Our lunar orbiter must keep its narrow-beam antenna on Earth while its body points elsewhere.
We need a two-axis antenna pointing drive to go between the orbiter's boom and the antenna, delivered on a handling fixture.

1. Volume: 2 drives a year.
2. Payload: a 4 kg antenna, centre of mass 40 mm beyond its mounting face. The spacecraft locks it for launch; ground tests offload it.
3. Travel: ±80° about each of two square axes when mounted on the boom, at up to 3°/s. No fault may carry either axis past 95°.
4. Torque per axis: 14 N·m rated, 20 N·m peak. Pointing must hold in orbit with the power off.
5. Steps no coarser than 0.0125°; output angle reported within 0.1°.
6. Two separate waveguide runs at 8.4 GHz, open through all travel. Ports: 28.5 x 12.6 mm guide, 48 x 44 mm flange, four M6 on 35 x 30 mm.
7. Supply: 27 V, 44 W at most. Drivers and converters sit in the spacecraft. Main and spare strings must each run both axes alone.
8. Pass a main heater line, a spare heater line and a temperature sensor on to the antenna. Connectors: 19 contacts, M18 x 1, 24 mm square flange. Our harness plugs can be right-angled, 21 mm across and up to 30 mm high.
9. Boom and antenna faces: M6 at (-25, -38), (25, -38) and (0, 44) mm; 4 mm dowels at (0, -52) and (11, 44) mm.
10. Environment: vacuum, -35 to +70 °C, launch vibration and venting.
11. On its fixture at mid travel: within 410 x 410 x 310 mm and 10.5 kg. Antenna face within 200 mm of the first axis.
12. On the ground it stands on a bench with ports, connectors and painted surfaces protected.

The maker is a precision machine shop with turning, milling, grinding, laser cutting, sheet metal and welding, and suppliers for castings, mouldings, plating, electronics and textiles.

The designer's answer:

**What the numbers ask for**

In orbit the antenna weighs nothing, so the 14 and 20 N·m ratings govern. On the ground, unsupported and level, it would put 4 × 9.81 × 0.221 = 8.7 N·m on axis 1, before the drive's own weight. The step limit fixes the gearing. The two waveguide runs, which must cross both axes, fix most of the outline.

**Two drums, back to back**

Both axes use the same module, so there is one actuator to develop and run in. One milled housing holds two 88 mm drums, square to each other, with axes 100 mm apart. The antenna face lies 81 mm beyond axis 2, which is 181 mm from axis 1.

| Choice | Taken | Alternative and why it loses |
|---|---|---|
| Axes | Offset by 100 mm | Crossing axes: both drums claim the same space, so one must be split around the other |
| Yoke | Held at both ends, bearing pairs 127 mm apart | One-sided arm: nothing at the drum's other end to carry the second run's rotary joint |
| Motor | Stepper | Brushless servo: needs a brake to hold unpowered |
| Gearing | Strain wave, 160:1 | 100:1 gives 0.018° steps and 9.1 N·m; both fail |
| Cables over an axis | Clock-spring wrap | Slip rings: 47 sliding circuits at axis 1 for a travel of less than half a turn |
| Waveguide | Rotary joints outside, rigid links | Guide down the axis: a 32 x 16 mm tube cannot pass the 16 mm bore of the output shaft |

**Torque and angle**

- **Motor:** a 50 mm frameless hybrid stepper with main and spare windings. It gives 0.14 N·m running and 0.2 N·m holding.
- **Rated torque:** 0.14 × 160 × 0.65 = 14.6 N·m.
- **Peak torque:** 0.2 × 160 × 0.65 = 20.8 N·m, against the gear set's 40 N·m.
- **Step:** 1.8° / 160 = 0.01125°. At 3°/s the motor turns at 80 rpm.
- **Power:** two phases at 0.4 A and 30 Ω take 9.6 W, and the turning shaft 0.14 × 8.4 = 1.2 W. A 5 W heater makes 15.8 W an axis, 32 W in all. The antenna's heater, behind its 375 mA fuse, can add 27 × 0.375 = 10 W.
- **Output screws:** six M4 on a 31 mm circle join shaft and yoke. At 20 N·m they share 20 / 0.0155 = 1,290 N, or 215 N each.

A 3 mm shaft runs from the output back through the hollow motor shaft to a resolver. It therefore reads the antenna's angle, free of gear error. The resolver is good to 5 arc minutes, or 0.083°.

**Bearings from cold to warm**

The output runs in a 40 x 52 mm angular-contact pair. Aluminium around it would squeeze the rings by about 0.03 mm at -35 °C (11 × 10⁻⁶ × 52 × 55). The pair's own housing, shaft and preload disc are therefore titanium. Seats in aluminium are bored oversize instead.

The support pair slides on its spindle, with 1 mm of float for growth along the axis. Ground shims let the stacks of rings that they close stand 0.02 mm proud. No seal rubs; 0.3 mm labyrinth gaps hold the grease.

**Stopping before 95°**

Hall switches trip about 1 to 4° beyond the working range. At 85° a 6 mm pin in the yoke meets a dog on the drum. At 20 N·m the pin takes 20 / 0.038 = 526 N. That acts 4.25 mm from the leg, so it bends the pin to 526 × 4.25 / 21.2 = 105 MPa, under half of mild steel's 235 MPa yield.

**Radio across a turning axis**

In each rotary joint a coaxial line joins two pieces of guide. A 3 mm probe in a 10 mm PTFE-filled bore gives 60 / √2.1 × ln(10/3) = 50 Ω. A choke with a 0.3 mm gap carries the current without contact.

Each rigid link hangs on one joint of each axis. Since both axes belong to the housing, the link must swing with it. One leg of the front link arrives turned by 90°, so a two-step twist, 22 mm thick, sits there. Shims of 0.5 mm take up welding scatter. Each back short has a 2 mm vent, far below cut-off.

**Wiring**

Three screened ribbons of 17 cores wind two turns inside each connector box. I estimate over 110° of wrap each way, against 85° at the stops. The cores pass down the hollow spindle to a terminal board. Five braided cables link the drums.

Main and spare strings have their own connectors, rails, returns, windings, heater elements and limit switches. The lower connectors have pins. The upper ones can be live when unmated, so they have sockets.

**Pieces and processes at two a year**

No mould or die pays, so the metal parts are cut from bar, plate, sheet and drawn tube.

| Pieces | Material | Process and what it asks |
|---|---|---|
| Housing | 6061-T6, white paint | Milled from one block; each drum bored through from one end |
| Yokes, support legs | 7075-T6, anodised | Milled; 5.5 mm corners in the lightening pockets |
| Spindle covers, motor cups and shields | 7075-T6 | Turned in two chuckings, then drilled; cable slots milled in the covers |
| Output housings, shafts, preload discs | Titanium grade 2 | Turned, drilled |
| Motor and sensor shafts, cup clamps | Stainless 303 | Turned; sensor shaft cut from rod and ground |
| Bearing shims | Stainless 420 | Laser cut, ground to the measured stack |
| Connector boxes, cable covers | 6061-T6 | Milled |
| Joint stators and rotors | 6061-T6, silver finish | Milled; guide broached square |
| Joint sleeves, probes | Brass C360 | Turned; cut from rod |
| Links | 6061-T6 | Sawn from drawn waveguide, TIG welded |
| Terminal boards | FR4 | Etched and routed |
| Blankets | Metallised polyimide | Tailored over forms, sewn and taped |
| Fixture, port blanks | 6061-T6, red paint | Milled |

Motors, gear sets, resolvers, bearings, connectors, heaters and fasteners are bought.

**Building it and opening it again**

1. Build each actuator as a cartridge. Set the resolver hub with the board live and prove the limit trips.
2. Push the cartridges into the drums. Fit the spindle covers after the ribbon plugs are mated.
3. Fit yoke, support leg and connector box, then wind and clamp the ribbons. Prove limits and stops before the links go on.
4. Fit the rotary joints, then shim and bolt in the links.
5. Bolt on the fixture, wrap the blankets, then fit the drum cloths.

For service, the unwound ribbons let the connector box and leg lie beside the drum.

**Check against the brief**

The model below doesn't yet have a cloth for the neck, nor the guarded pedestal; both hold up its release, and so do the buyer's answers under 3, 7 and 8.

| Need | Verdict |
|---|---|
| 1. Two a year | Met: no dedicated moulds or dies |
| 2. 4 kg antenna | Met in orbit. Missed in part on the ground: tests need the offloading, and also a guarded pedestal, whose height, width and guard have to be worked out from the links' sweep |
| 3. ±80°, 3°/s, never past 95° | Stops met, at 85°. Travel not shown: the room the links sweep past both mounting faces has to be worked out, and the buyer asked whether boom and antenna leave it. Torque at 3°/s to be tested |
| 4. 14 and 20 N·m | To be tested: 14.6 and 20.8 by calculation, a margin of 4% that rests on 65% efficiency, also in the cold |
| 4. Unpowered hold | To be tested |
| 5. Step | Met, 0.01125° against 0.0125° |
| 5. Angle within 0.1° | To be tested; the resolver alone takes 0.083° |
| 6. Two waveguide runs | Interfaces met; match and loss to be tested |
| 7. 27 V, 44 W | To be tested: 32 W, or 42 W with the antenna's heater. If warm windings take it past 44 W, heaters must be off while both axes run |
| 7. Independent strings | Missed in part: one resolver per axis serves both. Question to the buyer: will steps counted from a limit switch do if it fails? A second resolver per axis needs 12 more lines, and only 3 × 19 - 47 = 10 contacts are free |
| 8. Antenna lines and connectors | Met, one outlet per line, with right-angle plugs only, if the buyer confirms the room for them given below |
| 9. Mounting faces | Met: all five holes at the places given, on both yokes |
| 10. Environment | Not shown: motor heat at +70 °C in vacuum and launch loads have to be worked out, then all of it tested |
| 11. Size | Met, about 371 x 365 x 278 mm of 410 x 410 x 310 |
| 11. Mass | Met on estimate: sum of pieces 9.3 kg of 10.5, though over my budget of 8.3 kg; to be weighed with its cables |
| 11. Antenna face | Met, 181 mm of 200 |
| 12. Bench handling | Missed in part: ports and connectors are closed, and the cloths' linings run to the drums' connector ends, where stopping at the ties would leave 12 mm of paint bare. The neck and the drums beside it are bare. A cloth for them has to be worked out that follows the neck's blends, passes under both ties and stays clear of the link cables. That the drive stands unbolted isn't shown: its centre of mass has to be worked out |

**Trade-offs, and what they leave open**

- There is no brake. Under gravity an antenna on holding current alone drops when the power fails. The instructions that go with the fixture must therefore forbid fitting one on the ground until counterweights or the offloading balance it, and the drive's own moving weight. They stay on until it is off again, or until the spacecraft's launch lock holds it.
- If a resolver fails, steps can only be counted from a limit switch. That stays open until the buyer answers.
- On the bench the links leave axis 1 only -18° to +25°. There they could trap a hand, long before a limit switch trips. With its links on, the drive may therefore be powered only on a pedestal, bolted down, high and slim enough for them to swing past it, and behind a guard that keeps hands out, since they also sweep close by the fixture's edges.
- Straight harness plugs would collide and are barred. At each end, a 30 mm plug on the connector beside the mounting face stands 20.5 mm beyond that face, so the antenna's bracket and the boom must leave room there.
- The loose end of the upper cloth's tie brushes the support leg at the far stop, so it must be tied shorter. The cloths come off before flight.

design.py (build123d, millimetres) builds the pieces and their assembly, and ends with product, the parts list, where each made piece names the folder of its shop programs. Its other words: bodies: what moves as one, the first standing still; joins: how the copies of a body hold; joints: a tree, each at 0 in the pose drawn; loops: pins that close a linkage; couples: gears, screws, belts and cables; cables: drawn only; order: each copy with the way it comes from, and how far; show: about six seconds of the product at work; stands: false if it is held, hung or bolted down; mounted: what a wall, door or bench holds; yearly: how many are made in a year; spec: the ratings, loads, sizes and flows of such a product; drives: what moves each axis; tools: tool points with their payload; unit: two parts of one bought reducer or screw. Part 1 of 4:

FILE: design.py
"""Two-axis antenna pointing drive of a lunar orbiter, on its handling fixture.

Two like modules stand back to back in one housing. A module's frame has z along its axis toward the driven end and y toward its yoke.
"""
import functools
import math

from build123d import *


# ---------------------------------------------------------------- axes
STAND_T = 14
YOKE_FACE = 81  # from an axis to its yoke's mounting face
AXIS_OFFSET = 100
AXIS1_Z = STAND_T + YOKE_FACE
AXIS2_Z = AXIS1_Z + AXIS_OFFSET
YOKE_TILT = 3
TRAVEL, HARD_STOP = 80, 85  # each way from mid travel

# ---------------------------------------------------------------- shop standards
LEAD_IN = 0.3
PLAY = 0.03  # off the shaft of a pilot
PRESS = 0.03
DOWEL_FIT = 0.02  # a pressed dowel's hole is reamed under
BOND = 0.04  # play of a bonded seat
NIP = 0.02  # a clamped stack of bearing rings stands this far proud
LABYRINTH = 0.3  # the gap that keeps grease in and grit out
CLEARANCE = {2: 2.4, 2.5: 2.9, 3: 3.4, 4: 4.5, 6: 6.6}
PITCH = {2: 0.4, 2.5: 0.45, 3: 0.5, 4: 0.7, 6: 1}
CAP_HEAD = {2: (3.8, 1.5), 2.5: (4.5, 2), 3: (5.5, 2.5), 4: (7, 3), 6: (10, 5)}  # ISO 4762: head, key
HEX_HEAD = {3: (5.5, 2), 6: (10, 4)}  # ISO 4017: flats, height
COUNTERBORE = {3: (6, 3.2), 4: (7.5, 4.2), 6: (11, 6.5)}
WASHER_D, WASHER_BORE, WASHER_T = 12, 6.4, 1.6  # ISO 7089 M6
CORNER_R = 5.5  # inside corners of milled pockets
SHIM_T = 0.5  # the middle size; each shim is made or picked to suit

# ---------------------------------------------------------------- housing
DRUM_D = 88
DRUM_BORE = 74
DRUM_NEAR, DRUM_FAR = -52, 51  # connector end, driven end
NECK_X, NECK_Y, NECK_BLEND = 76, 52, 10.5
RING_PCD, RING_N, RING_THREAD = 80, 12, 8

# ---------------------------------------------------------------- bearings: bore, outside, width
OUTPUT_BEARING = (40, 52, 7)
SUPPORT_BEARING = (20, 32, 7)
MOTOR_BEARING = (12, 21, 5)
SENSOR_BEARING = (3, 7, 3)
JOINT_BEARING = (17, 26, 5)
# A seat in aluminium is bored over by what it shrinks on to its steel ring down to -40 C.
SUPPORT_BORE, MOTOR_BORE, SENSOR_SEAT_D, JOINT_BORE = (round(1.0008 * bearing[1], 2) for bearing in (SUPPORT_BEARING, MOTOR_BEARING, SENSOR_BEARING, JOINT_BEARING))
SLIDING_BORE = MOTOR_BORE + 0.02  # the wave washer still moves the rear motor bearing in the cold
OUTPUT_BORE = OUTPUT_BEARING[1] + 0.01  # in titanium, which grows a little less than the rings
OUTPUT_BALL, OUTPUT_BALLS = 3, 28
WAVE_D, WAVE_BORE, WAVE_T, WAVE_H, WAVE_PRESS = 20.6, 16.8, 0.3, 1.2, 0.2  # WAVE_H as fitted
SNUBBER_T, SNUBBER_SKIRT, SNUBBER_BORE, SNUBBER_RELIEF, SNUBBER_GAP = 1, 16, 13.5, (17, 0.4), 0.04  # the gap is all that the motor shaft can move against the wave washer

# ---------------------------------------------------------------- strain wave set, size 20
GEAR_RATIO = 160
GEAR_D, GEAR_W, GEAR_PCD, GEAR_N, GEAR_HOLE = 70, 7.5, 62, 12, 3.5
GEAR_L, GEAR_PITCH_D = 33.5, 50.8
GEAR_BOSS_D, GEAR_BOSS_T, GEAR_BORE, GEAR_BOSS_PCD, GEAR_BOSS_N = 32, 4.3, 16, 24, 8
GEAR_HUB_D, GEAR_HUB_OUT, GEAR_SHAFT = 20.9, 4.7, 9
KEY_W, KEY_L, KEY_SEAT, KEY_HUB = 3, 10, 1.8, 1.4  # DIN 6885 A
CLIP_T, CLIP_GROOVE, CLIP_SLOT, CLIP_B, CLIP_LUG = 1, 8.6, 1.1, 1.7, 3.3  # DIN 471, 9 mm
GEAR_SEAT = 18
GEAR_BACK = GEAR_SEAT - GEAR_W
GEAR_HUB_END = GEAR_BACK - GEAR_HUB_OUT
GEAR_OUTPUT = GEAR_HUB_END + GEAR_L
KEY_Z = (GEAR_SEAT + GEAR_HUB_END) / 2
CLIP_ENDS = (GEAR_SEAT + CLIP_T - CLIP_SLOT, GEAR_SEAT + CLIP_T)  # the groove's outer wall holds the clip against the hub

# ---------------------------------------------------------------- output end
OUTPUT_FACE = 57
LEG_IN = 63  # inner face of the driven leg
PAIR_END = OUTPUT_FACE - 2 * OUTPUT_BEARING[2]
INNER_SHOULDER, OUTER_SHOULDER = 43.5, 49
CARTRIDGE_D, WAIST_D, CUP_ROOM = 73, 66, 53  # the waist carries the motor's heat to the drum at 3 K/W
WAIST, STACK_THREAD = (28, 44), 7
GEAR_PILOT = 3.5
RETAINER_D, RETAINER_T, RETAINER_PCD, RETAINER_N, RETAINER_THREAD = 65, 3, 59, 6, 6.5
RETAINER_RELIEF, SLINGER_D = 1, 53  # the shaft's flange overhangs the retainer's lip
AXIS_PILOT = 20  # one bore in the driven leg centres the output shaft and the rotary joint
DRIVE_PCD, DRIVE_N, DRIVE_THREAD, DRIVE_DOWEL = 31, 6, 7.5, 3
CUP_THREAD = 7
CLAMP_FACE = GEAR_OUTPUT - GEAR_BOSS_T
CLAMP_T = 2
DOG_R, DOG_T = 33.5, 3
DOG_DOWEL, DOG_DOWEL_L = 3, 16  # clocks the actuator in its drum and takes the blow on the stop
STOP_D, STOP_L, STOP_R, STOP_ANGLE = 6, 12, 38, 25
DOG_HALF = 90 + STOP_ANGLE - HARD_STOP - math.degrees(math.asin(STOP_D / 2 / STOP_R))

# ---------------------------------------------------------------- motor and resolver
STATOR_D, STATOR_BORE, STATOR_L, STATOR_POLES, WINDING_L = 50, 28, 14, 8, 4
ROTOR_BORE, ROTOR_TEETH, AIR_GAP = 14, 50, 0.15
MOTOR_TORQUE, MOTOR_PEAK, GEAR_EFFICIENCY = 0.14, 0.2, 0.65
STACK_END = -19
SHIELD_BACK, FRONT_BEARING_Z, REAR_BEARING_Z = 2, -2, -29
CUP_D, WINDING_ROOM, CUP_FLANGE_T, CUP_FLOOR = 55, 47.5, 3, REAR_BEARING_Z + MOTOR_BEARING[2]
WAVE_SEAT = REAR_BEARING_Z - SNUBBER_T - WAVE_H
SENSOR_BEARING_Z = -35
SENSOR_FLOAT = 0.3  # the output pair locates the sensor shaft; its bearing floats between cup and hub as the warm cup grows
RESOLVER_D, RESOLVER_GAP_D, RESOLVER_BORE, RESOLVER_L = 36.8, 22, 9.5, 10
RESOLVER_Z = -46
SENSOR_D, SENSOR_BORE, SENSOR_WAY, SENSOR_ENDS = SENSOR_BEARING[0], 3.5, 6, (-56, 37)
LEAD_WINDOW, LEAD_Z, LEAD_ANGLE = 8, -23, 90  # the motor's plugs pass through this window in the cup
BUSH_BORE, BUSH_SLIT, BUSH_ENDS = 5.5, 1.8, (-4, 0.5)  # the bush that then lines it; its ends count from the cup's face
HEATER_T, HEATER_ENDS = 0.3, (-24, -8)
BOARD_D, BOARD_BORE, BOARD_T = 72, 24, 1.6
BOARD_PCD, BOARD_N, BOARD_START, BOARD_HOLE, BOARD_THREAD = 44, 3, 30, 2.7, 5.5
INSULATOR_T = 0.5
BOARD_SEAT = RESOLVER_Z - INSULATOR_T
BOARD_TOP = BOARD_SEAT - BOARD_T
BOARD_TURNS = (-15, -165)  # of motor and board against the spindle cover, whose slot lies at board 1's onward plugs and at board 2's inlets
LEAD_NOTCH = 6  # in the board's rim, for the leads of motor and heater
RESOLVER_LEAD, RESOLVER_SLOT = (16.5, 82), 4  # the slot is open to the bore, so that the board goes on and off over finished leads
PLUG_H, PLUG_PITCH = 7.3, 1.25  # JST GH, top entry, mated
RIBBON_T, RIBBON_W, RIBBON_BEND = 1, 10, 3.1  # screened flat cable; the leads on the board are as thick and bend alike
CORE_D = 0.55  # a ribbon's round cores, 30 AWG
STRINGS = ["main", "spare"]  # each has its own supply, return, windings, heaters and limit switches
# radius and angle of the board's plugs: inlets, on to the next axis, to this actuator, and to the antenna
PLUGS = {"main": (30, 33), "spare": (30, 345), "signal": (30, 299), "temperature": (30, 267),
         "main on": (30, 229), "spare on": (30, 195), "signal on": (30, 159),
         "main motor": (30, 72), "spare motor": (30, 108), "main heater": (21.5, 56), "spare heater": (30, 127), "resolver": (21.5, 118),
         "main antenna": (23, 225), "spare antenna": (23, 200), "antenna sensor": (23, 250)}
MAGNET_D, MAGNET_T, MAGNET_GAP, MAGNET_ANGLE = 3, 2, 2.1, 270  # it lies MAGNET_GAP over the board, either way up
LIMIT_R, LIMIT_STRADDLE, LIMIT_TRIP = 16.5, 1.8, TRAVEL + 2.5  # the main and the spare Hall switch lie on either side of the magnet's track
LIMIT_REACH = 3.2  # over the resolver's iron a Hall switch of 3 to 12 mT trips 3.55 to 2.8 from the magnet's axis
HUB_D, HUB_SCREW_Z, HUB_SCREW_L = 14, -54, 5
ARM_ROOT_R, ARM_TIP_R = 7.5, 2.5
ARM = (BOARD_TOP - MAGNET_GAP - MAGNET_T, BOARD_TOP - MAGNET_GAP)

# ---------------------------------------------------------------- connector end of a drum
BRIGHT_D, BRIGHT_STEP_D, BRIGHT_T = 91, 89, 3
COVER_D, COVER_FACE = 90, -62
COVER_SEAT = DRUM_NEAR - BRIGHT_T
COVER_ROOM_D, COVER_FLOOR = 71, -59.5
SPINDLE_BORE, SPINDLE_SHOULDER, SPINDLE_END = 12, 23.5, -92
SPINDLE_FLOAT = 1  # the support bearings slide on the spindle as the drum grows
LINK_D = 4  # the braided cables between the drums
SLOT_W, SLOT_DEPTH, SLOT_R, SLOT_ANGLE = 22, LINK_D - 0.4, 26, 180  # the clamp squeezes the cables and earths their shields
UPPER_COVER_TURN = 60  # puts the upper slot under the drum
CABLE_CLAMP_L, CABLE_CLAMP_T, CABLE_CLAMP_CORNER, CABLE_CLAMP_BRIDGE = 47, 1.5, 3, (30, 4.5)
CABLE_CLAMP_SPAN = (SLOT_R - 1, 39.5)  # from the axis; it roofs the slot's window into the drum

# ---------------------------------------------------------------- yoke and support leg
YOKE_HALF, YOKE_UNDER, YOKE_END = 43, 64, 86
SLOPE_NEAR, SLOPE_FAR, SLOPE_LOW = -68, 66, 71
RIB, SLOPE_FLOOR, SLOPE_CORNER = 2.5, 68, 2.2
RECESS_L, RECESS_W, RECESS_DEPTH, RECESS_CORNER, RECESS_CHAMFER = 56, 30, 11, 3.2, 0.8
SEAT_Z, SEAT_L, SEAT_W, SEAT_DEPTH = 44, 18, 52, 0.5
FACE_HOLES = [(-25, -38), (25, -38), (0, SEAT_Z)]  # x, z of the M6 holes for antenna or spacecraft
FACE_DOWELS = [(0, -52), (11, SEAT_Z)]
DOWEL_D, DOWEL_L = 4, 10
ROOT_R = 10.5  # between plate and leg
SKIN = 3  # left over the pockets under the plate
LEG_T, LEG_KNEE, LEG_FOOT = 8, -13, (22, -30)
LEG_OUT = LEG_IN + LEG_T
WINDOW_HALF, WINDOW_LOW, WINDOW_Z = 26, 32, 62
SUPPORT_R, SUPPORT_FLARE = 35, (42, 54)
SUPPORT_IN, SUPPORT_OUT = SLOPE_NEAR, -YOKE_END
SUPPORT_MID = (SUPPORT_IN + SUPPORT_OUT) / 2
SUPPORT_SCREWS, SUPPORT_DOWELS, SUPPORT_THREAD = (-35, -21, 21, 35), (-8, 8), 9.5
SUPPORT_LIP, SUPPORT_RELIEF, PILOT_L = SPINDLE_SHOULDER + 2 * LABYRINTH, (29, 1), 1.5  # the relief clears the inner ring
SUPPORT_SEAT = SUPPORT_OUT + PILOT_L + SHIM_T + 2 * SUPPORT_BEARING[2]

# ---------------------------------------------------------------- connector box and cable cover
BOX_L, BOX_FLOOR, BOX_ROOM_R = 24, 3, 29
BOX_END = SUPPORT_OUT - BOX_L
ARCH_Y, ARCH_R, ARCH_STEP, ARCH_FOOT = 32, 39.5, 35, 24
CONNECTOR_ANGLES = [90 + 2 * ARCH_STEP, 90 + ARCH_STEP, 90]
CONNECTOR_Z = SUPPORT_OUT - BOX_L / 2
CONNECTOR_FLANGE, CONNECTOR_HOLES, CONNECTOR_T = 24, 18, 1.5  # square flange receptacle RS19, 19 contacts
CONNECTOR_D, CONNECTOR_H, CONNECTOR_BACK_D, CONNECTOR_BACK = 18, 8, 15.5, 8  # M18 x 1 for the plug's nut, drawn plain
CONNECTOR_CUT, CONNECTOR_THREAD = 16, 4.2
CONTACT_D, CONTACT_L, SOCKET_INSERT_D = 1, 5, 13
CAP_D, CAP_TOP_D, CAP_STEP, CAP_WALL, CAP_KNOB = 20.6, 19.4, 2.5, 1, (5.5, 1.5)
BOX_PCD, BOX_N, BOX_THREAD, BOX_HOLE = 45, 4, 6.5, SUPPORT_BEARING[0] + 2 * LABYRINTH
TAG_HOLE, TAG_RING, TAG_T, TAG_L, TAG_W, TAG_EYE = 3.2, 5.5, 0.3, 12, 3, 1.4  # M3 solder tag, on a spot masked from the anodising
TAG_AT = (0, 55)  # under a fifth screw, outside the coil's well
LID_T, LID_WALL, LID_R, LID_BOSS_R, LID_BOSS_END, LID_END_T = 2, 1.5, 28, 25, -125, 6.5
LID_SCREW_R, LID_THREAD = 32.3, 5
LID_CHAMFER, LID_RUN_OUT = 0.8, LID_R + 0.3
LID_DOWEL, LID_DOWEL_L, LID_DOWELS = 3, 8, [(-32, 8), (32, 8)]  # they centre the cover, and with it the rotary joint, on the axis

# ---------------------------------------------------------------- cable wrap: three ribbons wound as a clock spring in the connector box
WRAP_Z, WRAP_W = -100, RIBBON_W + 1
WRAP_GRIP = 3 * RIBBON_T - 0.2  # the spool's slot and the clamp squeeze the pack
ARBOR_D, ARBOR_NOSE, ARBOR_SPIGOT = 24, 3, (22, 1)
CHEEK_T, CHEEK_RIM, CHEEK_GAP = 1.5, 0.5, 0.2  # the gap to the well's wall is a fifth of a ribbon
CHEEK_D = 2 * (BOX_ROOM_R - CHEEK_GAP)
DISC_HUB_D, DISC_HUB_T, DISC_HOLE = 26, 2.5, 10
WELL_T, WELL_START = 3, 48  # the ribbons come in past the rib's round end, at this angle
SPOOL_PCD, SPOOL_N, SPOOL_THREAD = 16, 3, 5.5
WRAP_CLAMP_D, WRAP_CLAMP_COLLAR, WRAP_CLAMP_THREAD, WRAP_CLAMP_ANGLE = 6, 3.5, 6, 90 - 2 * ARCH_STEP

# ---------------------------------------------------------------- rotary joints: z outward from the port's middle
PORT_NEAR, PORT_FAR, LINK_OUT = -152, 86, 41
GUIDE_W, GUIDE_H = 28.5, 12.6  # waveguide R84 (WR112)
TUBE_W, TUBE_H, TUBE_WALL = 32, 16, 1.7
PORT_W, PORT_L, PORT_T, PORT_FACE, PORT_CORNER, PORT_BOLTS = 48, 44, 7, 40, 3.5, (35, 30)
BLANK_T = 5.5
HUB_R, JOINT_SEAT = 18, 14
JOINT_PAIR_END = JOINT_SEAT + 2 * JOINT_BEARING[2]
HUB_END = JOINT_PAIR_END + SHIM_T
FOOT_Z = LEG_OUT - PORT_FAR
FOOT_T, FOOT_SCREWS = 4, (45, 16)
LID_END = PORT_NEAR - FOOT_Z
COAX_D, PROBE_D, PROBE_PAST, SHORT_L = 10, 3, 0.5, 8  # 50 ohm line in PTFE
VENT_D = 2  # through each back short, far below cut-off: the guide's air leaves here at launch
CHOKE_D, CHOKE_FLOOR, CHOKE_GAP = 24, 9.2, 0.3
# The groove behind the sleeve's lip is the choke's second quarter wave: under 1 ohm from 7 to 10 GHz, and no current in the bearings
CHOKE_LIP, CHOKE_GROOVE, CHOKE_ROOT_D = 1, 2, 12
JOINT_RING_T, JOINT_RING_BORE, JOINT_PCD, JOINT_N, JOINT_THREAD = 2, 23, 31, 4, 5
NUT_THREAD, NUT_PITCH, NUT_D, NUT_T, NUT_SLOT = 16, 1, 20, 3, (2, 1.2)  # slotted round nut M16 x 1; it closes the pair's inner rings, which preloads the pair
SLEEVE_SHOULDER, THREAD_RELIEF = 19.5, (14.6, 1.5)
NOSE_D, NOSE_L, BOSS_D, BOSS_L = 14.5, 6, 24, 5.5  # the sleeve's nose bottoms in the rotor's boss
# Two cone point screws bear on the outer flanks of dimples in the nose: they key the rotor and draw it home
SET_SCREW_ANGLES, SET_SCREW_L, SET_SCREW_TIP, DIMPLE, DIMPLE_DRAW = (90, 180), 6, 0.75, 1.3, 0.2
BEAD_COLLAR = (12, 1)  # trapped between sleeve and rotor, since PTFE loses its grip in the cold
BEAD_SET_BACK = 1  # room in the sleeve for the bead's free end, which grows toward the stator when pressed and when warm
PROBE_KNURL = (26, 30)
LINK_FLANGE_T, FLANGE_CORNER = 5, 4
SHORT_ARM, SHORT_FLANGE, SHORT_FLANGE_T, SHORT_SCREWS = 42.5, (54, 28), 7, (45, 19)
LONG_ARM, LONG_FLANGE, LONG_FLANGE_T, LONG_SCREWS = 69, (44, 44), 7, (35, 35)
# The twist has two quarter wave steps with widened windows: VSWR under 1.1 from 7 to 10 GHz
TWIST_STEP, TWIST_ANGLES, TWIST_W, TWIST_CORNER = 11, (27, 63), 31, 2.2
TWIST_T = len(TWIST_ANGLES) * TWIST_STEP

# ---------------------------------------------------------------- waveguide links
NEAR_PLANE, FAR_PLANE = PORT_NEAR - LINK_OUT, PORT_FAR + LINK_OUT
DIP, RISE, DROP = 2, 16, 52  # slopes of the front link's two legs and of the rear link's first
LINK_START = SHORT_ARM + SHIM_T
ELBOW = 26
KNEE_L = 11.5  # two mitres a quarter wave apart cancel each other's echo
FRONT_TURN = 90 - RISE
FRONT_KNEE, REAR_KNEE = (KNEE_L / 2 / math.cos(math.radians(turn / 2)) for turn in (FRONT_TURN, 90))
ELBOW_Z = AXIS1_Z + (NEAR_PLANE + ELBOW) * math.tan(math.radians(DIP))
RISER_TOP = AXIS2_Z + NEAR_PLANE * math.tan(math.radians(RISE))
RISE_L = -NEAR_PLANE / math.cos(math.radians(RISE))
DROP_L = AXIS_OFFSET / math.sin(math.radians(DROP))
DROP_Y = AXIS_OFFSET / math.tan(math.radians(DROP))
# length on the middle line, then mitre and bevel at the start and at the end
GUIDES = {"level": ((-NEAR_PLANE - ELBOW) / math.cos(math.radians(DIP)) - LINK_START, (0, 0), (-(45 + DIP) / 2, 0)),
          "corner": (ELBOW * math.sqrt(2), ((45 + DIP) / 2, 0), (-22.5, 0)),
          "riser": (RISER_TOP - FRONT_KNEE - ELBOW_Z - ELBOW, (22.5, 0), (0, -FRONT_TURN / 4)),
          "front knee": (KNEE_L, (0, FRONT_TURN / 4), (0, -FRONT_TURN / 4)),
          "rising": (RISE_L - FRONT_KNEE - LONG_ARM - TWIST_T - SHIM_T, (0, FRONT_TURN / 4), (0, 0)),
          "drop": (DROP_L - LINK_START, (0, 0), (-DROP / 2, 0)),
          "return": (FAR_PLANE - REAR_KNEE - DROP_Y, (DROP / 2, 0), (0, 22.5)),
          "rear knee": (KNEE_L, (0, -22.5), (0, 22.5)),
          "cross": (FAR_PLANE - REAR_KNEE - LINK_START, (0, -22.5), (0, 0))}

# ---------------------------------------------------------------- fixture
STAND_HALF, STAND_FRONT, STAND_BACK = 49, -157, 100
EAR_HALF, EAR_FRONT, EAR_BACK = 60, -84, 41
PLUG_WAY = (-40, -36)  # up to this corner the left ear is cut away for the antenna's plugs to swing past
EAR_HOLES = [(side * STAND_HALF, y) for side, front in ((-1, -26), (1, -68)) for y in (front, 28)]
EDGE_HOLES, EDGE_THREAD, EDGE_SINK = 64, 12, 7
BAR_L, BAR_W, BAR_T, BAR_Y, BAR_BOLTS, BAR_CHAMFER = 96, 20, 10, -137, 78, 3
FINGER_R, FINGER_X = 26, 2  # the notch for the base's caps and plugs ends in room for two fingers round the lowest; the front end stands over the bench's edge
POST_W, POST_H, POST_ROOT = 20, 18.5, 2.5
PAD_H = AXIS1_Z - PORT_FACE - BLANK_T - POST_H - STAND_T  # faced until the post just rests on it

# ---------------------------------------------------------------- cloth and blankets
CLOTH_T, TAPE_T, BLANKET_T = 0.5, 1, 1
LINING_ENDS, PANEL_ENDS = (DRUM_NEAR, 57), (-29, 48)  # the lining covers the paint up to the bright ring
UPPER_WRAP, LOWER_WRAP = 272, 230  # degrees round the drum
LEG_TAPE, LEG_TAPE_Y, TAB = (17, 26), 28, (19, 17)
FLAP, FLAP_NOTCH, FLAP_NOTCH_X = (BOX_L + LID_T, 11), (6, 2), -3.5
THREAD_D, HEM_STITCH, TAB_STITCH = 0.5, 3.5, 2.5  # rows of stitches: from the red panel, and from the edges of tab and blanket
CORD_D, CORD_Z = 2.5, 39.5
# a tie's knot (angle round its drum), and the course of its two ends from there
LOWER_BOW = (264, [(1, 0, 0), (-3, 0, 4), (-22, 5, 5), (-26, 6, -3), (-8, 0, -5), (0, -4, -2), (8, -1, -5), (22, 2, -5), (36, 12, -5), (45, 25, -6)],
             [(-3, -2, 0), (3, -3, 2), (9, 0, 5), (28, 4, 7), (35, 0, 10), (30, -5, 10), (17, -3, 8), (1, -5, 5), (-2, -11, 3), (4, -9, 2)])
UPPER_BOW = (238, [(1, -1, -1), (-4, 0, -14), (-5, -5, -19), (-8, -4, -25), (-5, 6, -36), (-1, 1, -35), (-1, -4, -22)], [(-4, -2, 0), (-8, -3, -12), (-9, -8, -18), (-11, -24, -18)])
CREASE_PITCH = 8
# A blanket's rows: x, y on its seam plane, heading, half width, depth below and above that plane, fullness (2 round, 20 square), height of creases.
JOINT_ROWS = [(-26, 1, 0, 18, 10, 15, 12, 1), (-19, 1, 0, 18, 10, 15, 12, 2), (23, 1, 0, 18, 10, 14, 10, 1.5), (26, 1.5, 0, 29, 14.5, 15.5, 20, 0),
              (34, 1.5, 0, 29, 14, 14, 30, 0), (50, 1.5, 0, 29, 14, 14, 30, 0), (57, 1.5, 0, 26, 14, 14, 16, 2), (63, 1.5, 0, 21, 11.5, 12.5, 16, 0), (72, 1.5, 0, 21, 11.5, 12.5, 16, 0)]
TWIST_ROWS = [(-21, 0, 0, 17, 10, 14, 14, 2), (-17, 0, 0, 17, 10, 12, 14, 4), (24, 0, 0, 17, 10, 10, 14, 4), (58, 0, 0, 17, 10, 10, 14, 3), (62, 0, 0, 22, 23, 22, 30, 0),
              (70, 0, 0, 22, 22.5, 22.5, 40, 0), (95, 0, 0, 22, 22.5, 22.5, 40, 0), (100, 0, 0, 22, 23, 22, 30, 0), (104, 0, 0, 14, 22, 19, 16, 0), (112, 0, 0, 14, 22, 19, 16, 0)]
COLLAR_ROWS = [(-6, 0, 0, 13, 13, 13, 2, 0), (-2, 0, 0, 22, 22, 22, 2, 0), (36, 0, 0, 20.5, 20.5, 20.5, 2, 0)]
LEVEL_ROWS = [(58, 1.5, 0, 19, 9, 10, 16, 0), (68, 1.5, 0, 19, 9, 10, 16, 0), (74, 1.5, 0, 18, 8, 8, 30, 0), (82, 1.5, 0, 18, 8, 8, 30, 0), (92, 1, 0, 17.5, 8.5, 9, 20, 1.5), (150, 0, 0, 16.5, 8.5, 9, 20, 2.5),
              (172, -4, -47, 22, 9, 10, 12, 4), (185, -17, -70, 21, 9, 10, 14, 4), (188, -31, -92, 22, 9.5, 9.5, 16, 0), (187.5, -44, -92, 22, 9.5, 9.5, 16, 0)]
RISING_ROWS = [(98, 0, 0, 11.5, 19.5, 16.8, 20, 0), (107, 0, 0, 11.5, 19.5, 16.8, 20, 0), (112, 0, 0, 8, 21, 16, 30, 0), (120, 0, 0, 8, 21, 16, 30, 0), (128, 0, 0, 9, 21, 16.5, 16, 4),
               (166, 0, 0, 9, 21, 16.5, 16, 5), (180, -1, 0, 11, 22, 17, 14, 3), (200, -2, -42, 17.5, 25, 18, 14, 1), (205, -15, -74, 13.5, 30, 20, 20, 0), (208, -27, -74, 13.5, 30, 20, 20, 0)]
REAR_ROWS = [(58, 1.5, 0, 19, 9, 10, 16, 0), (68, 1.5, 0, 19, 9, 10, 16, 0), (73, 1.5, 0, 20, 8, 8, 30, 0), (80, 1.5, 0, 20, 8, 8, 30, 0), (90, 3, 0, 20, 12, 22, 12, 4), (127, 0, 26, 20, 12, 12, 12, 4),
             (138, 14, 52, 18, 10, 14, 14, 3), (146, 24, 52, 21.5, 12, 17, 14, 0), (157, 38.5, 52, 22.5, 11, 21, 14, 0), (166, 50, 52, 21.5, 10, 16, 14, 0)]
SOCKET_ROWS = [(2, 0, 0, 21, 13, 13, 12, 0), (30, 0, 0, 18, 9.5, 9.5, 12, 0)]
CROSS_ROWS = [(58, 1.5, 0, 19, 9, 10, 16, 0), (68, 1.5, 0, 19, 9, 10, 16, 0), (72, 2, 0, 19, 8, 8, 30, 0), (78, 2, 0, 19, 8, 8, 30, 0), (84, 2, 0, 19, 9, 9, 16, 3), (97, 2, 0, 19, 9, 9, 16, 3),
              (103, 0, 0, 16.5, 8.4, 8.4, 30, 0), (114, 0, 0, 16.5, 8.4, 8.4, 30, 0)]
DRUM_ROWS = [(64, 0, 0, 36, 36, 36.5, 2.3, 0), (82, 0, 0, 36, 36, 36.5, 2.3, 0), (88, 0, 0, 36, 36, 36.5, 2.3, 5), (110, 0, 0, 36.5, 36, 38, 2.3, 7), (126, 0, 0, 40, 36, 42, 2.3, 5),
             (129, 0, 0, 35, 36, 34, 2.8, 5), (143, 0, 0, 32, 36, 31, 3.5, 6), (149, 0, 0, 20, 36, 20, 16, 0), (156, 0, 0, 20, 36, 20, 16, 0)]
FRONT_ROWS = DRUM_ROWS[:-2] + [(149, 0, 0, 27, 36, 26, 3.5, 2), (157, 0, 0, 25, 36, 25, 3.5, 0), (162, 0, 0, 25, 36, 25, 3.5, 0), (166, 0, 0, 25, 36, 25, 2.1, 0), (176, 0, 0, 25, 36, 25, 2.1, 0)]
LEG_ROWS = [(56, 0, 0, 43, 90, 30, 14, 0), (87, 0, 0, 43, 90, 30, 14, 0), (90, 0, 0, 30, 90, 25, 4, 0), (98, 0, 0, 30, 90, 25, 4, 0)]
JOINT_MOUTH, TWIST_MOUTH, COLLAR_L, LEVEL_TOP, RISING_LOW, SOCKET_L = 67, 107, 30, 38, 17, 22
DRUM_BLANKET, FRONT_BLANKET_END, DRUM_RIM, LEG_BLANKET, LEG_RIM = (70, 126), 170, 23, (64, 92), 80
TAB_Y = LEG_RIM - 2 - TAB[1] / 2
DRUM_SEAMS = [(8, 100), (7, 80)]  # on the upper drum blanket: the crease that a seam follows, and where it starts
END_BLANKET_END, END_RIM = 151, 32  # beyond its seam at the cable cover the upper drum blanket stands higher


# ================================================================ helpers
LOW = (Align.CENTER, Align.CENTER, Align.MIN)
HIGH = (Align.CENTER, Align.CENTER, Align.MAX)


def polar(radius, angle, y=0):
    return radius * math.cos(math.radians(angle)), y + radius * math.sin(math.radians(angle))


def circle_of(pcd, count, start=0):
    return [polar(pcd / 2, start + k * 360 / count) for k in range(count)]


def corners_of(width, height):
    return [(a * width / 2, b * height / 2) for a, b in ((1, 1), (-1, 1), (-1, -1), (1, -1))]


def facing(origin, normal, x_dir=None):
    """A face's plane; its z points out of the metal."""
    return Plane(origin=origin, x_dir=x_dir or ((0, 1, 0) if abs(normal[0]) == 1 else (1, 0, 0)), z_dir=normal)


def end_face(z, way):
    """The face across the axis at z that looks up (1) or down (-1)."""
    return facing((0, 0, z), (0, 0, way))


def pattern(frames, spots, z, way=1):
    """Places for the same pattern of holes or screws in each frame; the heads look the given way."""
    return [frame * Pos(*spot) * end_face(z, way).location for frame in frames for spot in spots]


def drill_depth(size, thread):
    return thread + 2 * PITCH[size]


def blind_hole(size, depth, core, deep):
    """Cutter for a hole below z = 0, whose core is drilled on deeper."""
    with BuildPart(mode=Mode.PRIVATE) as cutter:
        with BuildSketch(Plane.XZ):
            Polygon((0, 0), (0, -deep - core / 2 * math.tan(math.radians(20))), (core / 2, -deep), (core / 2, -depth), (size / 2, -depth), (size / 2, 0), align=None)
        revolve(axis=Axis.Z)
    return cutter.part


def tapped(size, thread):
    return blind_hole(size, thread, size - PITCH[size], drill_depth(size, thread))


def dowel_hole(size, depth):
    return blind_hole(size - DOWEL_FIT, depth, size - 0.2, depth + 1)


def stepped(start, *steps):
    """Corners (radius, z) of a turned face from start upward; a step is (diameter, end), a cone (diameter, diameter, end)."""
    corners = []
    for *diameters, end in steps:
        corners += [(diameters[0] / 2, start), (diameters[-1] / 2, end)]
        start = end
    return [c for k, c in enumerate(corners) if not k or c != corners[k - 1]]


def turned_outline(outside, inside=None):
    """The half section of a turned piece, anticlockwise, with a lead-in on each square outer edge."""
    ring = [Vector(c) for c in outside + (inside or [(0, outside[0][1]), (0, outside[-1][1])])[::-1]]
    points = []
    for before, corner, after in zip(ring[-1:] + ring, ring, ring[1:] + ring[:1]):
        come, go = corner - before, after - corner
        sharp = come.normalized().cross(go.normalized()).Z > 0.99 and corner.X > 0 and min(come.length, go.length) > 2.5 * LEAD_IN
        points += [corner - come.normalized() * LEAD_IN, corner + go.normalized() * LEAD_IN] if sharp else [corner]
    return [(round(p.X, 4), round(p.Y, 4)) for p in points]


def half_section(outside, inside=None):
    with BuildSketch(Plane.XZ, mode=Mode.PRIVATE) as section:
        Polygon(*turned_outline(outside, inside), align=None)
    return section.sketch


def plain_ring(outside, bore, start, end):
    return stepped(start, (outside, end)), stepped(start, (bore, end))


def bore_rim(part, diameter, at, axis=Axis.Z):
    """The rim of a bore at that place along the axis, for its lead-in."""
    way = axis.direction
    return [e for e in part.edges().filter_by(GeomType.CIRCLE) if abs(e.radius - diameter / 2) < 1e-3 and abs(e.arc_center.dot(way) - at) < 1e-3 and abs(abs(e.normal().dot(way)) - 1) < 1e-3]


def sector(inner, outer, half, middle=0):
    with BuildSketch(mode=Mode.PRIVATE) as shape:
        Circle(outer)
        Circle(inner, mode=Mode.SUBTRACT)
        Polygon((0, 0), *[polar(2 * outer, middle + half * k / 4) for k in range(-4, 5)], align=None, mode=Mode.INTERSECT)
    return shape.sketch


def pear(low_r, high_r, span=ARCH_Y):
    """Two circles, on the axis and above it, with their tangents."""
    lean = math.degrees(math.asin((low_r - high_r) / span))
    with BuildSketch(mode=Mode.PRIVATE) as shape:
        with BuildLine():
            foot = ThreePointArc(polar(low_r, 180 - lean), (0, -low_r), polar(low_r, lean))
            head = ThreePointArc(polar(high_r, lean, span), (0, span + high_r), polar(high_r, 180 - lean, span))
            Line(foot @ 1, head @ 0)
            Line(head @ 1, foot @ 0)
        make_face()
    return shape.sketch


# ================================================================ housing
UPPER_DRUM = Plane(origin=(0, 0, AXIS_OFFSET / 2), x_dir=(0, 1, 0), z_dir=(1, 0, 0))
LOWER_DRUM = Plane(origin=(0, 0, -AXIS_OFFSET / 2), x_dir=(1, 0, 0), z_dir=(0, 1, 0))
NEAR_SCREWS = circle_of(RING_PCD, RING_N)
FAR_SCREWS = circle_of(RING_PCD, RING_N, 180 / RING_N)
DOG_DOWEL_AT = (0, -(DRUM_D + DRUM_BORE) / 4)
DOG_DOWEL_Z = OUTPUT_FACE + DOG_T - DOG_DOWEL_L
DOG_DOWEL_DEPTH = DRUM_FAR - DOG_DOWEL_Z + 0.5


def make_housing():
    with BuildPart() as housing:
        Box(NECK_X, NECK_Y, AXIS_OFFSET)
        for drum in (UPPER_DRUM, LOWER_DRUM):
            with BuildSketch(drum.offset(DRUM_NEAR)):
                Circle(DRUM_D / 2)
            extrude(amount=DRUM_FAR - DRUM_NEAR)
        fillet([e for e in housing.edges().filter_by(GeomType.LINE).filter_by(Plane.XY) if abs(e.center().Z) < AXIS_OFFSET / 2 - 1], NECK_BLEND)
        for drum in (UPPER_DRUM, LOWER_DRUM):
            with BuildSketch(drum):
                Circle(DRUM_BORE / 2)
            extrude(amount=AXIS_OFFSET, both=True, mode=Mode.SUBTRACT)
        chamfer([rim for axis in (Axis.X, Axis.Y) for end in (DRUM_NEAR, DRUM_FAR) for rim in bore_rim(housing, DRUM_BORE, end, axis)], LEAD_IN)
        for drum in (UPPER_DRUM, LOWER_DRUM):
            with Locations(*pattern([drum.location], NEAR_SCREWS, DRUM_NEAR, -1), *pattern([drum.location], FAR_SCREWS, DRUM_FAR)):
                add(tapped(3, RING_THREAD), mode=Mode.SUBTRACT)
            with Locations(*pattern([drum.location], [DOG_DOWEL_AT], DRUM_FAR)):
                add(dowel_hole(DOG_DOWEL, DOG_DOWEL_DEPTH), mode=Mode.SUBTRACT)
    return housing.part


# ================================================================ actuator: output end
OUTPUT_HOUSING = (stepped(GEAR_SEAT - GEAR_PILOT, (CARTRIDGE_D, WAIST[0]), (WAIST_D, WAIST[1]), (DRUM_BORE - PLAY, DRUM_FAR), (DRUM_D, OUTPUT_FACE)),
                  stepped(GEAR_SEAT - GEAR_PILOT, (GEAR_D, GEAR_SEAT), (CUP_ROOM, PAIR_END - 2), (OUTER_SHOULDER, PAIR_END - SHIM_T), (OUTPUT_BORE, OUTPUT_FACE)))
RETAINER_TOP, RETAINER_LIP = OUTPUT_FACE + RETAINER_T, INNER_SHOULDER + 2 * LABYRINTH
RETAINER = (stepped(OUTPUT_FACE, (RETAINER_D, RETAINER_TOP)), stepped(OUTPUT_FACE, (OUTER_SHOULDER, OUTPUT_FACE + RETAINER_RELIEF), (RETAINER_LIP, RETAINER_TOP)))
OUTPUT_SHAFT = (stepped(PAIR_END, (OUTPUT_BEARING[0], OUTPUT_FACE + SHIM_T), (INNER_SHOULDER, RETAINER_TOP + LABYRINTH), (SLINGER_D, LEG_IN), (AXIS_PILOT - PLAY, LEG_IN + 3)),
                stepped(PAIR_END, (GEAR_BORE, LEG_IN + 3)))
PRELOAD_DISC = (stepped(GEAR_OUTPUT - 2, (GEAR_BORE - PLAY, GEAR_OUTPUT), (INNER_SHOULDER, PAIR_END), (GEAR_BORE - PLAY, PAIR_END + 3)), stepped(GEAR_OUTPUT - 2, (12, PAIR_END + 3)))
CUP_CLAMP = (stepped(CLAMP_FACE - 8, (8, CLAMP_FACE - CLAMP_T), (GEAR_BOSS_D, CLAMP_FACE), (GEAR_BORE - PLAY, SENSOR_ENDS[1])), stepped(CLAMP_FACE - 8, (SENSOR_D, SENSOR_ENDS[1])))
STACK_SCREWS = circle_of(GEAR_PCD, GEAR_N)
CUP_SCREWS = circle_of(GEAR_BOSS_PCD, GEAR_BOSS_N)
RETAINER_SCREWS = circle_of(RETAINER_PCD, RETAINER_N)
DRIVE_SCREWS = circle_of(DRIVE_PCD, DRIVE_N, 180 / DRIVE_N)
DRIVE_DOWEL_AT = (DRIVE_PCD / 2, 0)
DOG_SCREWS = [spot for spot in FAR_SCREWS if spot[1] < -0.9 * RING_PCD / 2]
CARTRIDGE_SCREWS = [spot for spot in FAR_SCREWS if spot not in DOG_SCREWS]


def make_output_housing():
    with BuildPart() as housing:
        revolve(half_section(*OUTPUT_HOUSING), Axis.Z)
        with Locations(end_face(OUTPUT_FACE, 1)):
            with Locations(*CARTRIDGE_SCREWS):
                CounterBoreHole(CLEARANCE[3] / 2, COUNTERBORE[3][0] / 2, COUNTERBORE[3][1], OUTPUT_FACE - DRUM_FAR)
            with Locations(*DOG_SCREWS):
                Hole(CLEARANCE[3] / 2, OUTPUT_FACE - DRUM_FAR)
            with Locations(DOG_DOWEL_AT):
                Hole((DOG_DOWEL + PLAY) / 2, OUTPUT_FACE - DRUM_FAR)
            with Locations(*RETAINER_SCREWS):
                add(tapped(2.5, RETAINER_THREAD), mode=Mode.SUBTRACT)
        with Locations(end_face(GEAR_SEAT, -1)), Locations(*STACK_SCREWS):
            add(tapped(3, STACK_THREAD), mode=Mode.SUBTRACT)
    return housing.part


def make_bearing_retainer():
    with BuildPart() as retainer:
        revolve(half_section(*RETAINER), Axis.Z)
        with Locations((0, 0, OUTPUT_FACE)), Locations(*RETAINER_SCREWS):
            Hole(CLEARANCE[2.5] / 2)
    return retainer.part


def make_outer_shim():
    """Ground to the measured stack, so that the retainer nips the outer rings."""
    return plain_tube(OUTPUT_BEARING[1] - 0.3, OUTER_SHOULDER, SHIM_T + NIP)


def make_inner_shim():
    """Ground likewise. The preload disc closes the gap that the bearings' maker leaves between the inner rings, which preloads the pair, and springs by the nip."""
    return plain_tube(INNER_SHOULDER, OUTPUT_BEARING[0] + 0.3, SHIM_T + NIP)


def make_output_shaft():
    with BuildPart() as shaft:
        revolve(half_section(*OUTPUT_SHAFT), Axis.Z)
        with Locations(end_face(PAIR_END, -1)), Locations(*CUP_SCREWS):
            add(tapped(3, CUP_THREAD), mode=Mode.SUBTRACT)
        with Locations(end_face(LEG_IN, 1)):
            with Locations(*DRIVE_SCREWS):
                add(tapped(4, DRIVE_THREAD), mode=Mode.SUBTRACT)
            with Locations(DRIVE_DOWEL_AT):
                add(dowel_hole(DRIVE_DOWEL, DOWEL_L / 2 + 0.5), mode=Mode.SUBTRACT)
    return shaft.part


def make_preload_disc():
    with BuildPart() as disc:
        revolve(half_section(*PRELOAD_DISC), Axis.Z)
        with Locations((0, 0, PAIR_END)), Locations(*CUP_SCREWS):
            Hole(CLEARANCE[3] / 2)
    return disc.part


def make_cup_clamp():
    with BuildPart() as clamp:
        revolve(half_section(*CUP_CLAMP), Axis.Z)
        with Locations((0, 0, CLAMP_FACE)), Locations(*CUP_SCREWS):
            Hole(CLEARANCE[3] / 2)
    return clamp.part


def make_stop_dog():
    with BuildPart() as dog:
        with BuildSketch():
            add(sector(DOG_R, DRUM_D / 2, DOG_HALF, 270))
            with Locations(*DOG_SCREWS):
                Circle(CLEARANCE[3] / 2, mode=Mode.SUBTRACT)
            with Locations(DOG_DOWEL_AT):
                Circle((DOG_DOWEL + PLAY) / 2, mode=Mode.SUBTRACT)
        extrude(amount=DOG_T)
    return dog.part


# ================================================================ actuator: motor and resolver
MOTOR_SHIELD = (stepped(FRONT_BEARING_Z, (26, 0), (STATOR_D - PLAY, SHIELD_BACK), (CARTRIDGE_D, GEAR_BACK + GEAR_PILOT)),
                stepped(FRONT_BEARING_Z, (MOTOR_BORE, FRONT_BEARING_Z + MOTOR_BEARING[2]), (18, 5), (CUP_ROOM, GEAR_BACK), (GEAR_D, GEAR_BACK + GEAR_PILOT)))
MOTOR_CUP = (stepped(RESOLVER_Z, (STATOR_D, CUP_FLOOR - 2), (CUP_D, SHIELD_BACK - CUP_FLANGE_T), (GEAR_D, SHIELD_BACK)),
             stepped(RESOLVER_Z, (RESOLVER_D + BOND, RESOLVER_Z + RESOLVER_L), (33, SENSOR_BEARING_Z), (SENSOR_SEAT_D, SENSOR_BEARING_Z + SENSOR_BEARING[2]), (5.5, WAVE_SEAT),
                     (SLIDING_BORE, CUP_FLOOR), (WINDING_ROOM, STACK_END), (STATOR_D + BOND, SHIELD_BACK)))
MOTOR_SHAFT = (stepped(REAR_BEARING_Z, (MOTOR_BEARING[0], CUP_FLOOR), (ROTOR_BORE - BOND, STACK_END + STATOR_L), (18, STACK_END + STATOR_L + 2), (ROTOR_BORE, FRONT_BEARING_Z), (MOTOR_BEARING[0], GEAR_HUB_END),
                       (GEAR_SHAFT - PLAY, CLIP_ENDS[0]), (CLIP_GROOVE, CLIP_ENDS[1]), (GEAR_SHAFT - PLAY, GEAR_SEAT + 3)),
               stepped(REAR_BEARING_Z, (SENSOR_WAY, 0), (SENSOR_WAY, SENSOR_BORE, 0.45), (SENSOR_BORE, GEAR_SEAT + 3)))
SNUBBER = (stepped(WAVE_SEAT + SNUBBER_GAP, (SNUBBER_SKIRT, REAR_BEARING_Z - SNUBBER_T), (MOTOR_BEARING[1] - 0.1, REAR_BEARING_Z)),
           stepped(WAVE_SEAT + SNUBBER_GAP, (SNUBBER_BORE, REAR_BEARING_Z - SNUBBER_RELIEF[1]), (SNUBBER_BORE, SNUBBER_RELIEF[0], REAR_BEARING_Z)))
SENSOR_SHAFT = (stepped(SENSOR_ENDS[0], (SENSOR_D - PLAY, SENSOR_ENDS[1])),)
ARM_DISC = 2 * (LIMIT_R + ARM_TIP_R) + 1
HUB_NOSE = SENSOR_BEARING_Z - SENSOR_FLOAT
RESOLVER_HUB = (stepped(SENSOR_ENDS[0], (HUB_D, ARM[0]), (ARM_DISC, ARM[1]), (HUB_D, RESOLVER_Z), (RESOLVER_BORE - BOND, RESOLVER_Z + RESOLVER_L), (4.2, HUB_NOSE)),
                stepped(SENSOR_ENDS[0], (SENSOR_D, HUB_NOSE)))
BOARD_SCREWS = circle_of(BOARD_PCD, BOARD_N, BOARD_START)
CUP_HOLES = circle_of(GEAR_PCD, GEAR_N, -BOARD_TURNS[0])
MAGNET_AT = polar(LIMIT_R, MAGNET_ANGLE)
LEAD_BUSH = plain_ring(LEAD_WINDOW - BOND, BUSH_BORE, *BUSH_ENDS)
LEAD_FACE, LEAD_DEPTH = facing((*polar(CUP_D / 2, LEAD_ANGLE), LEAD_Z), (*polar(1, LEAD_ANGLE), 0)), 8


def make_motor_shield():
    with BuildPart() as shield:
        revolve(half_section(*MOTOR_SHIELD), Axis.Z)
        with Locations(*STACK_SCREWS):
            Hole(CLEARANCE[3] / 2)
    return shield.part


def make_motor_cup():
    with BuildPart() as cup:
        revolve(half_section(*MOTOR_CUP), Axis.Z)
        with Locations(*CUP_HOLES):
            Hole(CLEARANCE[3] / 2)
        with Locations(LEAD_FACE):
            Cylinder(LEAD_WINDOW / 2, LEAD_DEPTH, align=HIGH, mode=Mode.SUBTRACT)
        with Locations(*pattern([Location()], BOARD_SCREWS, RESOLVER_Z, -1)):
            add(tapped(2.5, BOARD_THREAD), mode=Mode.SUBTRACT)
    return cup.part


def make_lead_bush():
    """Slipped over the motor's leads by its slit, and bonded in the cup's window with them."""
    with BuildPart() as bush:
        revolve(half_section(*LEAD_BUSH), Axis.Z)
        Box(LEAD_WINDOW, BUSH_SLIT, 2 * LEAD_WINDOW, align=(Align.MIN, Align.CENTER, Align.CENTER), mode=Mode.SUBTRACT)
    return bush.part


def make_motor_shaft():
    with BuildPart() as shaft:
        revolve(half_section(*MOTOR_SHAFT), Axis.Z)
        with BuildSketch(facing((0, GEAR_SHAFT / 2 - KEY_SEAT, KEY_Z), (0, 1, 0))):
            SlotOverall(KEY_L, KEY_W, rotation=90)
        extrude(amount=KEY_W, mode=Mode.SUBTRACT)
    return shaft.part


def make_snubber_ring():
    """Passes the wave washer's force to the rear bearing's outer ring. It is faced to the measured stack, and its skirt meets the cup's floor under launch loads."""
    with BuildPart() as ring:
        revolve(half_section(*SNUBBER), Axis.Z)
    return ring.part


def make_sensor_shaft():
    with BuildPart() as shaft:
        revolve(half_section(*SENSOR_SHAFT), Axis.Z)
    return shaft.part


def make_resolver_hub():
    """Its arm carries the magnet past the board's Hall switches."""
    with BuildPart() as hub:
        revolve(half_section(*RESOLVER_HUB), Axis.Z)
        with BuildSketch(Plane.XY.offset(ARM[0])):
            Circle(ARM_DISC)
            add(pear(ARM_ROOT_R, ARM_TIP_R, LIMIT_R), rotation=MAGNET_ANGLE - 90, mode=Mode.SUBTRACT)
            with Locations(MAGNET_AT):
                Circle(MAGNET_D / 2 + 0.05)
        extrude(amount=MAGNET_T, mode=Mode.SUBTRACT)
        with Locations(facing((0, 0, HUB_SCREW_Z), (0, 1, 0))):  # M2.5 set screw, which sets the resolver's zero and centres the limits
            Cylinder(2.5 / 2, HUB_D, align=LOW, mode=Mode.SUBTRACT)
    return hub.part


def make_board_insulator():
    """Keeps the board's tracks off the cup and the resolver."""
    with BuildPart() as foil:
        with BuildSketch():
            Circle(STATOR_D / 2 + 1)
            Circle(BOARD_BORE / 2, mode=Mode.SUBTRACT)
            with Locations(*BOARD_SCREWS):
                Circle(BOARD_HOLE / 2, mode=Mode.SUBTRACT)
            with PolarLocations(RESOLVER_LEAD[0] / 2, 1, RESOLVER_LEAD[1]):
                SlotCenterToCenter(RESOLVER_LEAD[0], RESOLVER_SLOT, mode=Mode.SUBTRACT)
        extrude(amount=INSULATOR_T)
    return foil.part

def make_terminal_board():
    """Its parts look toward the spindle cover, so its y runs against the module's. Its screws earth it to the cup."""
    with BuildPart() as board:
        with BuildSketch():
            Circle(BOARD_D / 2)
            Circle(BOARD_BORE / 2, mode=Mode.SUBTRACT)
            with Locations(*[(x, -y) for x, y in BOARD_SCREWS]):
                Circle(BOARD_HOLE / 2, mode=Mode.SUBTRACT)
            with Locations(polar(BOARD_D / 2, -LEAD_ANGLE)):
                Circle(LEAD_NOTCH / 2, mode=Mode.SUBTRACT)
            with PolarLocations(RESOLVER_LEAD[0] / 2, 1, -RESOLVER_LEAD[1]):
                SlotCenterToCenter(RESOLVER_LEAD[0], RESOLVER_SLOT, mode=Mode.SUBTRACT)
        extrude(amount=BOARD_T)
    return board.part


# ================================================================ connector end of a drum
BRIGHT_RING = (stepped(COVER_SEAT, (BRIGHT_STEP_D, COVER_SEAT + 1.5), (BRIGHT_D, DRUM_NEAR)), stepped(COVER_SEAT, (DRUM_BORE + 0.2, DRUM_NEAR)))
SPINDLE_COVER = (stepped(SPINDLE_END, (SUPPORT_BEARING[0] - PLAY, SUPPORT_SEAT + SPINDLE_FLOAT), (SPINDLE_SHOULDER, COVER_FACE - 4), (36, 44, COVER_FACE), (COVER_D, COVER_SEAT), (DRUM_BORE - PLAY, DRUM_NEAR + 2)),
                 stepped(SPINDLE_END, (SPINDLE_BORE, SUPPORT_IN), (SPINDLE_BORE, 31, COVER_FLOOR), (COVER_ROOM_D, DRUM_NEAR + 2)))
SPOOL_END, CHEEK_Z = WRAP_Z - WRAP_W / 2, WRAP_Z + WRAP_W / 2
SPIGOT_END, SPOOL_TOP, DISC_FACE = SPOOL_END - ARBOR_SPIGOT[1], SPINDLE_END + PILOT_L, SPOOL_END - DISC_HUB_T
CHEEK_BACK_D = CHEEK_D - 2 * (CHEEK_T - CHEEK_RIM)
WRAP_SPOOL = (stepped(SPIGOT_END, (ARBOR_SPIGOT[0] - PLAY, SPOOL_END), (ARBOR_D, CHEEK_Z), (CHEEK_D, CHEEK_Z + CHEEK_RIM), (CHEEK_D, CHEEK_BACK_D, CHEEK_Z + CHEEK_T), (ARBOR_D, SPOOL_TOP)),
              stepped(SPIGOT_END, (SPINDLE_BORE, SPINDLE_END), (SUPPORT_BEARING[0], SPOOL_TOP)))
WRAP_DISC = (stepped(DISC_FACE, (DISC_HUB_D, SPOOL_END - CHEEK_T), (CHEEK_BACK_D, CHEEK_D, SPOOL_END - CHEEK_RIM), (CHEEK_D, SPOOL_END)),
             stepped(DISC_FACE, (DISC_HOLE, SPIGOT_END), (ARBOR_SPIGOT[0], SPOOL_END)))
SPOOL_SCREWS = circle_of(SPOOL_PCD, SPOOL_N, 180)
NOSE_ANGLE = math.degrees(math.asin((WRAP_GRIP / 2 + ARBOR_NOSE) / (ARBOR_D / 2 - ARBOR_NOSE)))
NOSES = [polar(ARBOR_D / 2 - ARBOR_NOSE, side * NOSE_ANGLE) for side in (-1, 1)]
CLAMP_SCREWS = [polar(RING_PCD / 2, SLOT_ANGLE + side * 360 / RING_N) for side in (-1, 1)]
RING_BOLTS = [polar(RING_PCD / 2, SLOT_ANGLE + k * 360 / RING_N) for k in range(2, RING_N - 1)]


def make_bright_ring():
    with BuildPart() as ring:
        revolve(half_section(*BRIGHT_RING), Axis.Z)
        with Locations((0, 0, COVER_SEAT)), Locations(*NEAR_SCREWS):
            Hole(CLEARANCE[3] / 2)
    return ring.part


def make_spindle_cover():
    with BuildPart() as cover:
        revolve(half_section(*SPINDLE_COVER), Axis.Z)
        with Locations((0, 0, COVER_SEAT)), Locations(*RING_BOLTS, *CLAMP_SCREWS):
            Hole(CLEARANCE[3] / 2)
        with BuildSketch(Plane.XY.offset(COVER_FACE)):  # way for the bundle to the other drum
            with PolarLocations(SLOT_R, 1, SLOT_ANGLE):
                RectangleRounded(COVER_D / 2, SLOT_W, CORNER_R, align=(Align.MIN, Align.CENTER))
        extrude(amount=SLOT_DEPTH, mode=Mode.SUBTRACT)
        with Locations(end_face(SPINDLE_END, -1)), Locations(*SPOOL_SCREWS):
            add(tapped(2, SPOOL_THREAD), mode=Mode.SUBTRACT)
    return cover.part


def make_wrap_spool():
    """The wrap's inner anchor, piloted on the spindle's end. The ribbons are pressed into its slot, and their webs and screens end there.
    Their round cores turn into the bore one by one, and are potted in it with silicone."""
    with BuildPart() as spool:
        revolve(half_section(*WRAP_SPOOL), Axis.Z)
        with BuildSketch(Plane.XY.offset(SPIGOT_END)):  # the slot's mouth is rounded to the ribbons' bend
            Polygon(NOSES[0], polar(ARBOR_D, -NOSE_ANGLE), polar(ARBOR_D, NOSE_ANGLE), NOSES[1], align=None)
            with Locations(*NOSES):
                Circle(ARBOR_NOSE, mode=Mode.SUBTRACT)
            Rectangle(ARBOR_D, WRAP_GRIP, align=(Align.MIN, Align.CENTER))
        extrude(amount=CHEEK_Z - SPIGOT_END, mode=Mode.SUBTRACT)
        with Locations((0, 0, SPINDLE_END)), Locations(*SPOOL_SCREWS):
            Hole(CLEARANCE[2] / 2)
    return spool.part


def make_wrap_disc():
    """Piloted on the spool, it closes the slot and keeps the coil in its plane. The cores are potted through its hole."""
    with BuildPart() as disc:
        revolve(half_section(*WRAP_DISC), Axis.Z)
        with Locations((0, 0, SPOOL_END)), Locations(*SPOOL_SCREWS):
            Hole(CLEARANCE[2] / 2)
    return disc.part


def make_cable_clamp():
    """A saddle across the slot, which also closes its window."""
    inner, outer = CABLE_CLAMP_SPAN
    with BuildPart() as clamp:
        with BuildSketch():
            with PolarLocations((inner + outer) / 2, 1, SLOT_ANGLE):
                RectangleRounded(outer - inner, CABLE_CLAMP_L, CABLE_CLAMP_CORNER)
            with Locations(*CLAMP_SCREWS):
                Circle(CLEARANCE[3] / 2, mode=Mode.SUBTRACT)
        extrude(amount=-CABLE_CLAMP_T)
        with PolarLocations((inner + outer) / 2, 1, SLOT_ANGLE):
            Box(outer - inner, *CABLE_CLAMP_BRIDGE, align=HIGH)
    return clamp.part


# ================================================================ yoke, support leg, connector box
STOP_PINS = [polar(STOP_R, STOP_ANGLE), polar(STOP_R, 180 - STOP_ANGLE)]
LEG_POCKET_Y, LEG_POCKET_H = 36, 28
LEG_DOWEL_DEPTH = YOKE_UNDER - LEG_POCKET_Y - LEG_POCKET_H / 2
FOOT_HOLES = corners_of(*FOOT_SCREWS)
BOX_SCREWS = circle_of(BOX_PCD, BOX_N, 45) + [TAG_AT]
LID_SCREWS = [polar(LID_SCREW_R, 90 + k * ARCH_STEP / 2, ARCH_Y) for k in (-5, -3, -1, 1, 3, 5)] + [polar(LID_SCREW_R, a) for a in (200, 270, 340)]
ARCH = [polar(ARCH_R / math.cos(math.radians(ARCH_STEP / 2)), 90 + k * ARCH_STEP / 2, ARCH_Y) for k in range(-5, 6, 2)]
CONNECTOR_FACES = [facing((*polar(ARCH_R, a, ARCH_Y), CONNECTOR_Z), (*polar(1, a), 0), (0, 0, 1)) for a in CONNECTOR_ANGLES]
CONNECTOR_SCREWS = corners_of(CONNECTOR_HOLES, CONNECTOR_HOLES)
LID_DOWEL_DEPTH = LID_DOWEL_L - LID_T + 0.5
COLLAR_D, COLLAR_END = WRAP_CLAMP_D + 2 * WRAP_GRIP, WRAP_W / 2 + WRAP_CLAMP_COLLAR
WRAP_CLAMP = (stepped(-COLLAR_END, (COLLAR_D, -WRAP_W / 2), (WRAP_CLAMP_D, WRAP_W / 2), (COLLAR_D, COLLAR_END)),)
WRAP_CLAMP_AT = Pos(*polar(BOX_ROOM_R - COLLAR_D / 2, WRAP_CLAMP_ANGLE, ARCH_Y), WRAP_Z) * Rot(0, 0, WRAP_CLAMP_ANGLE)
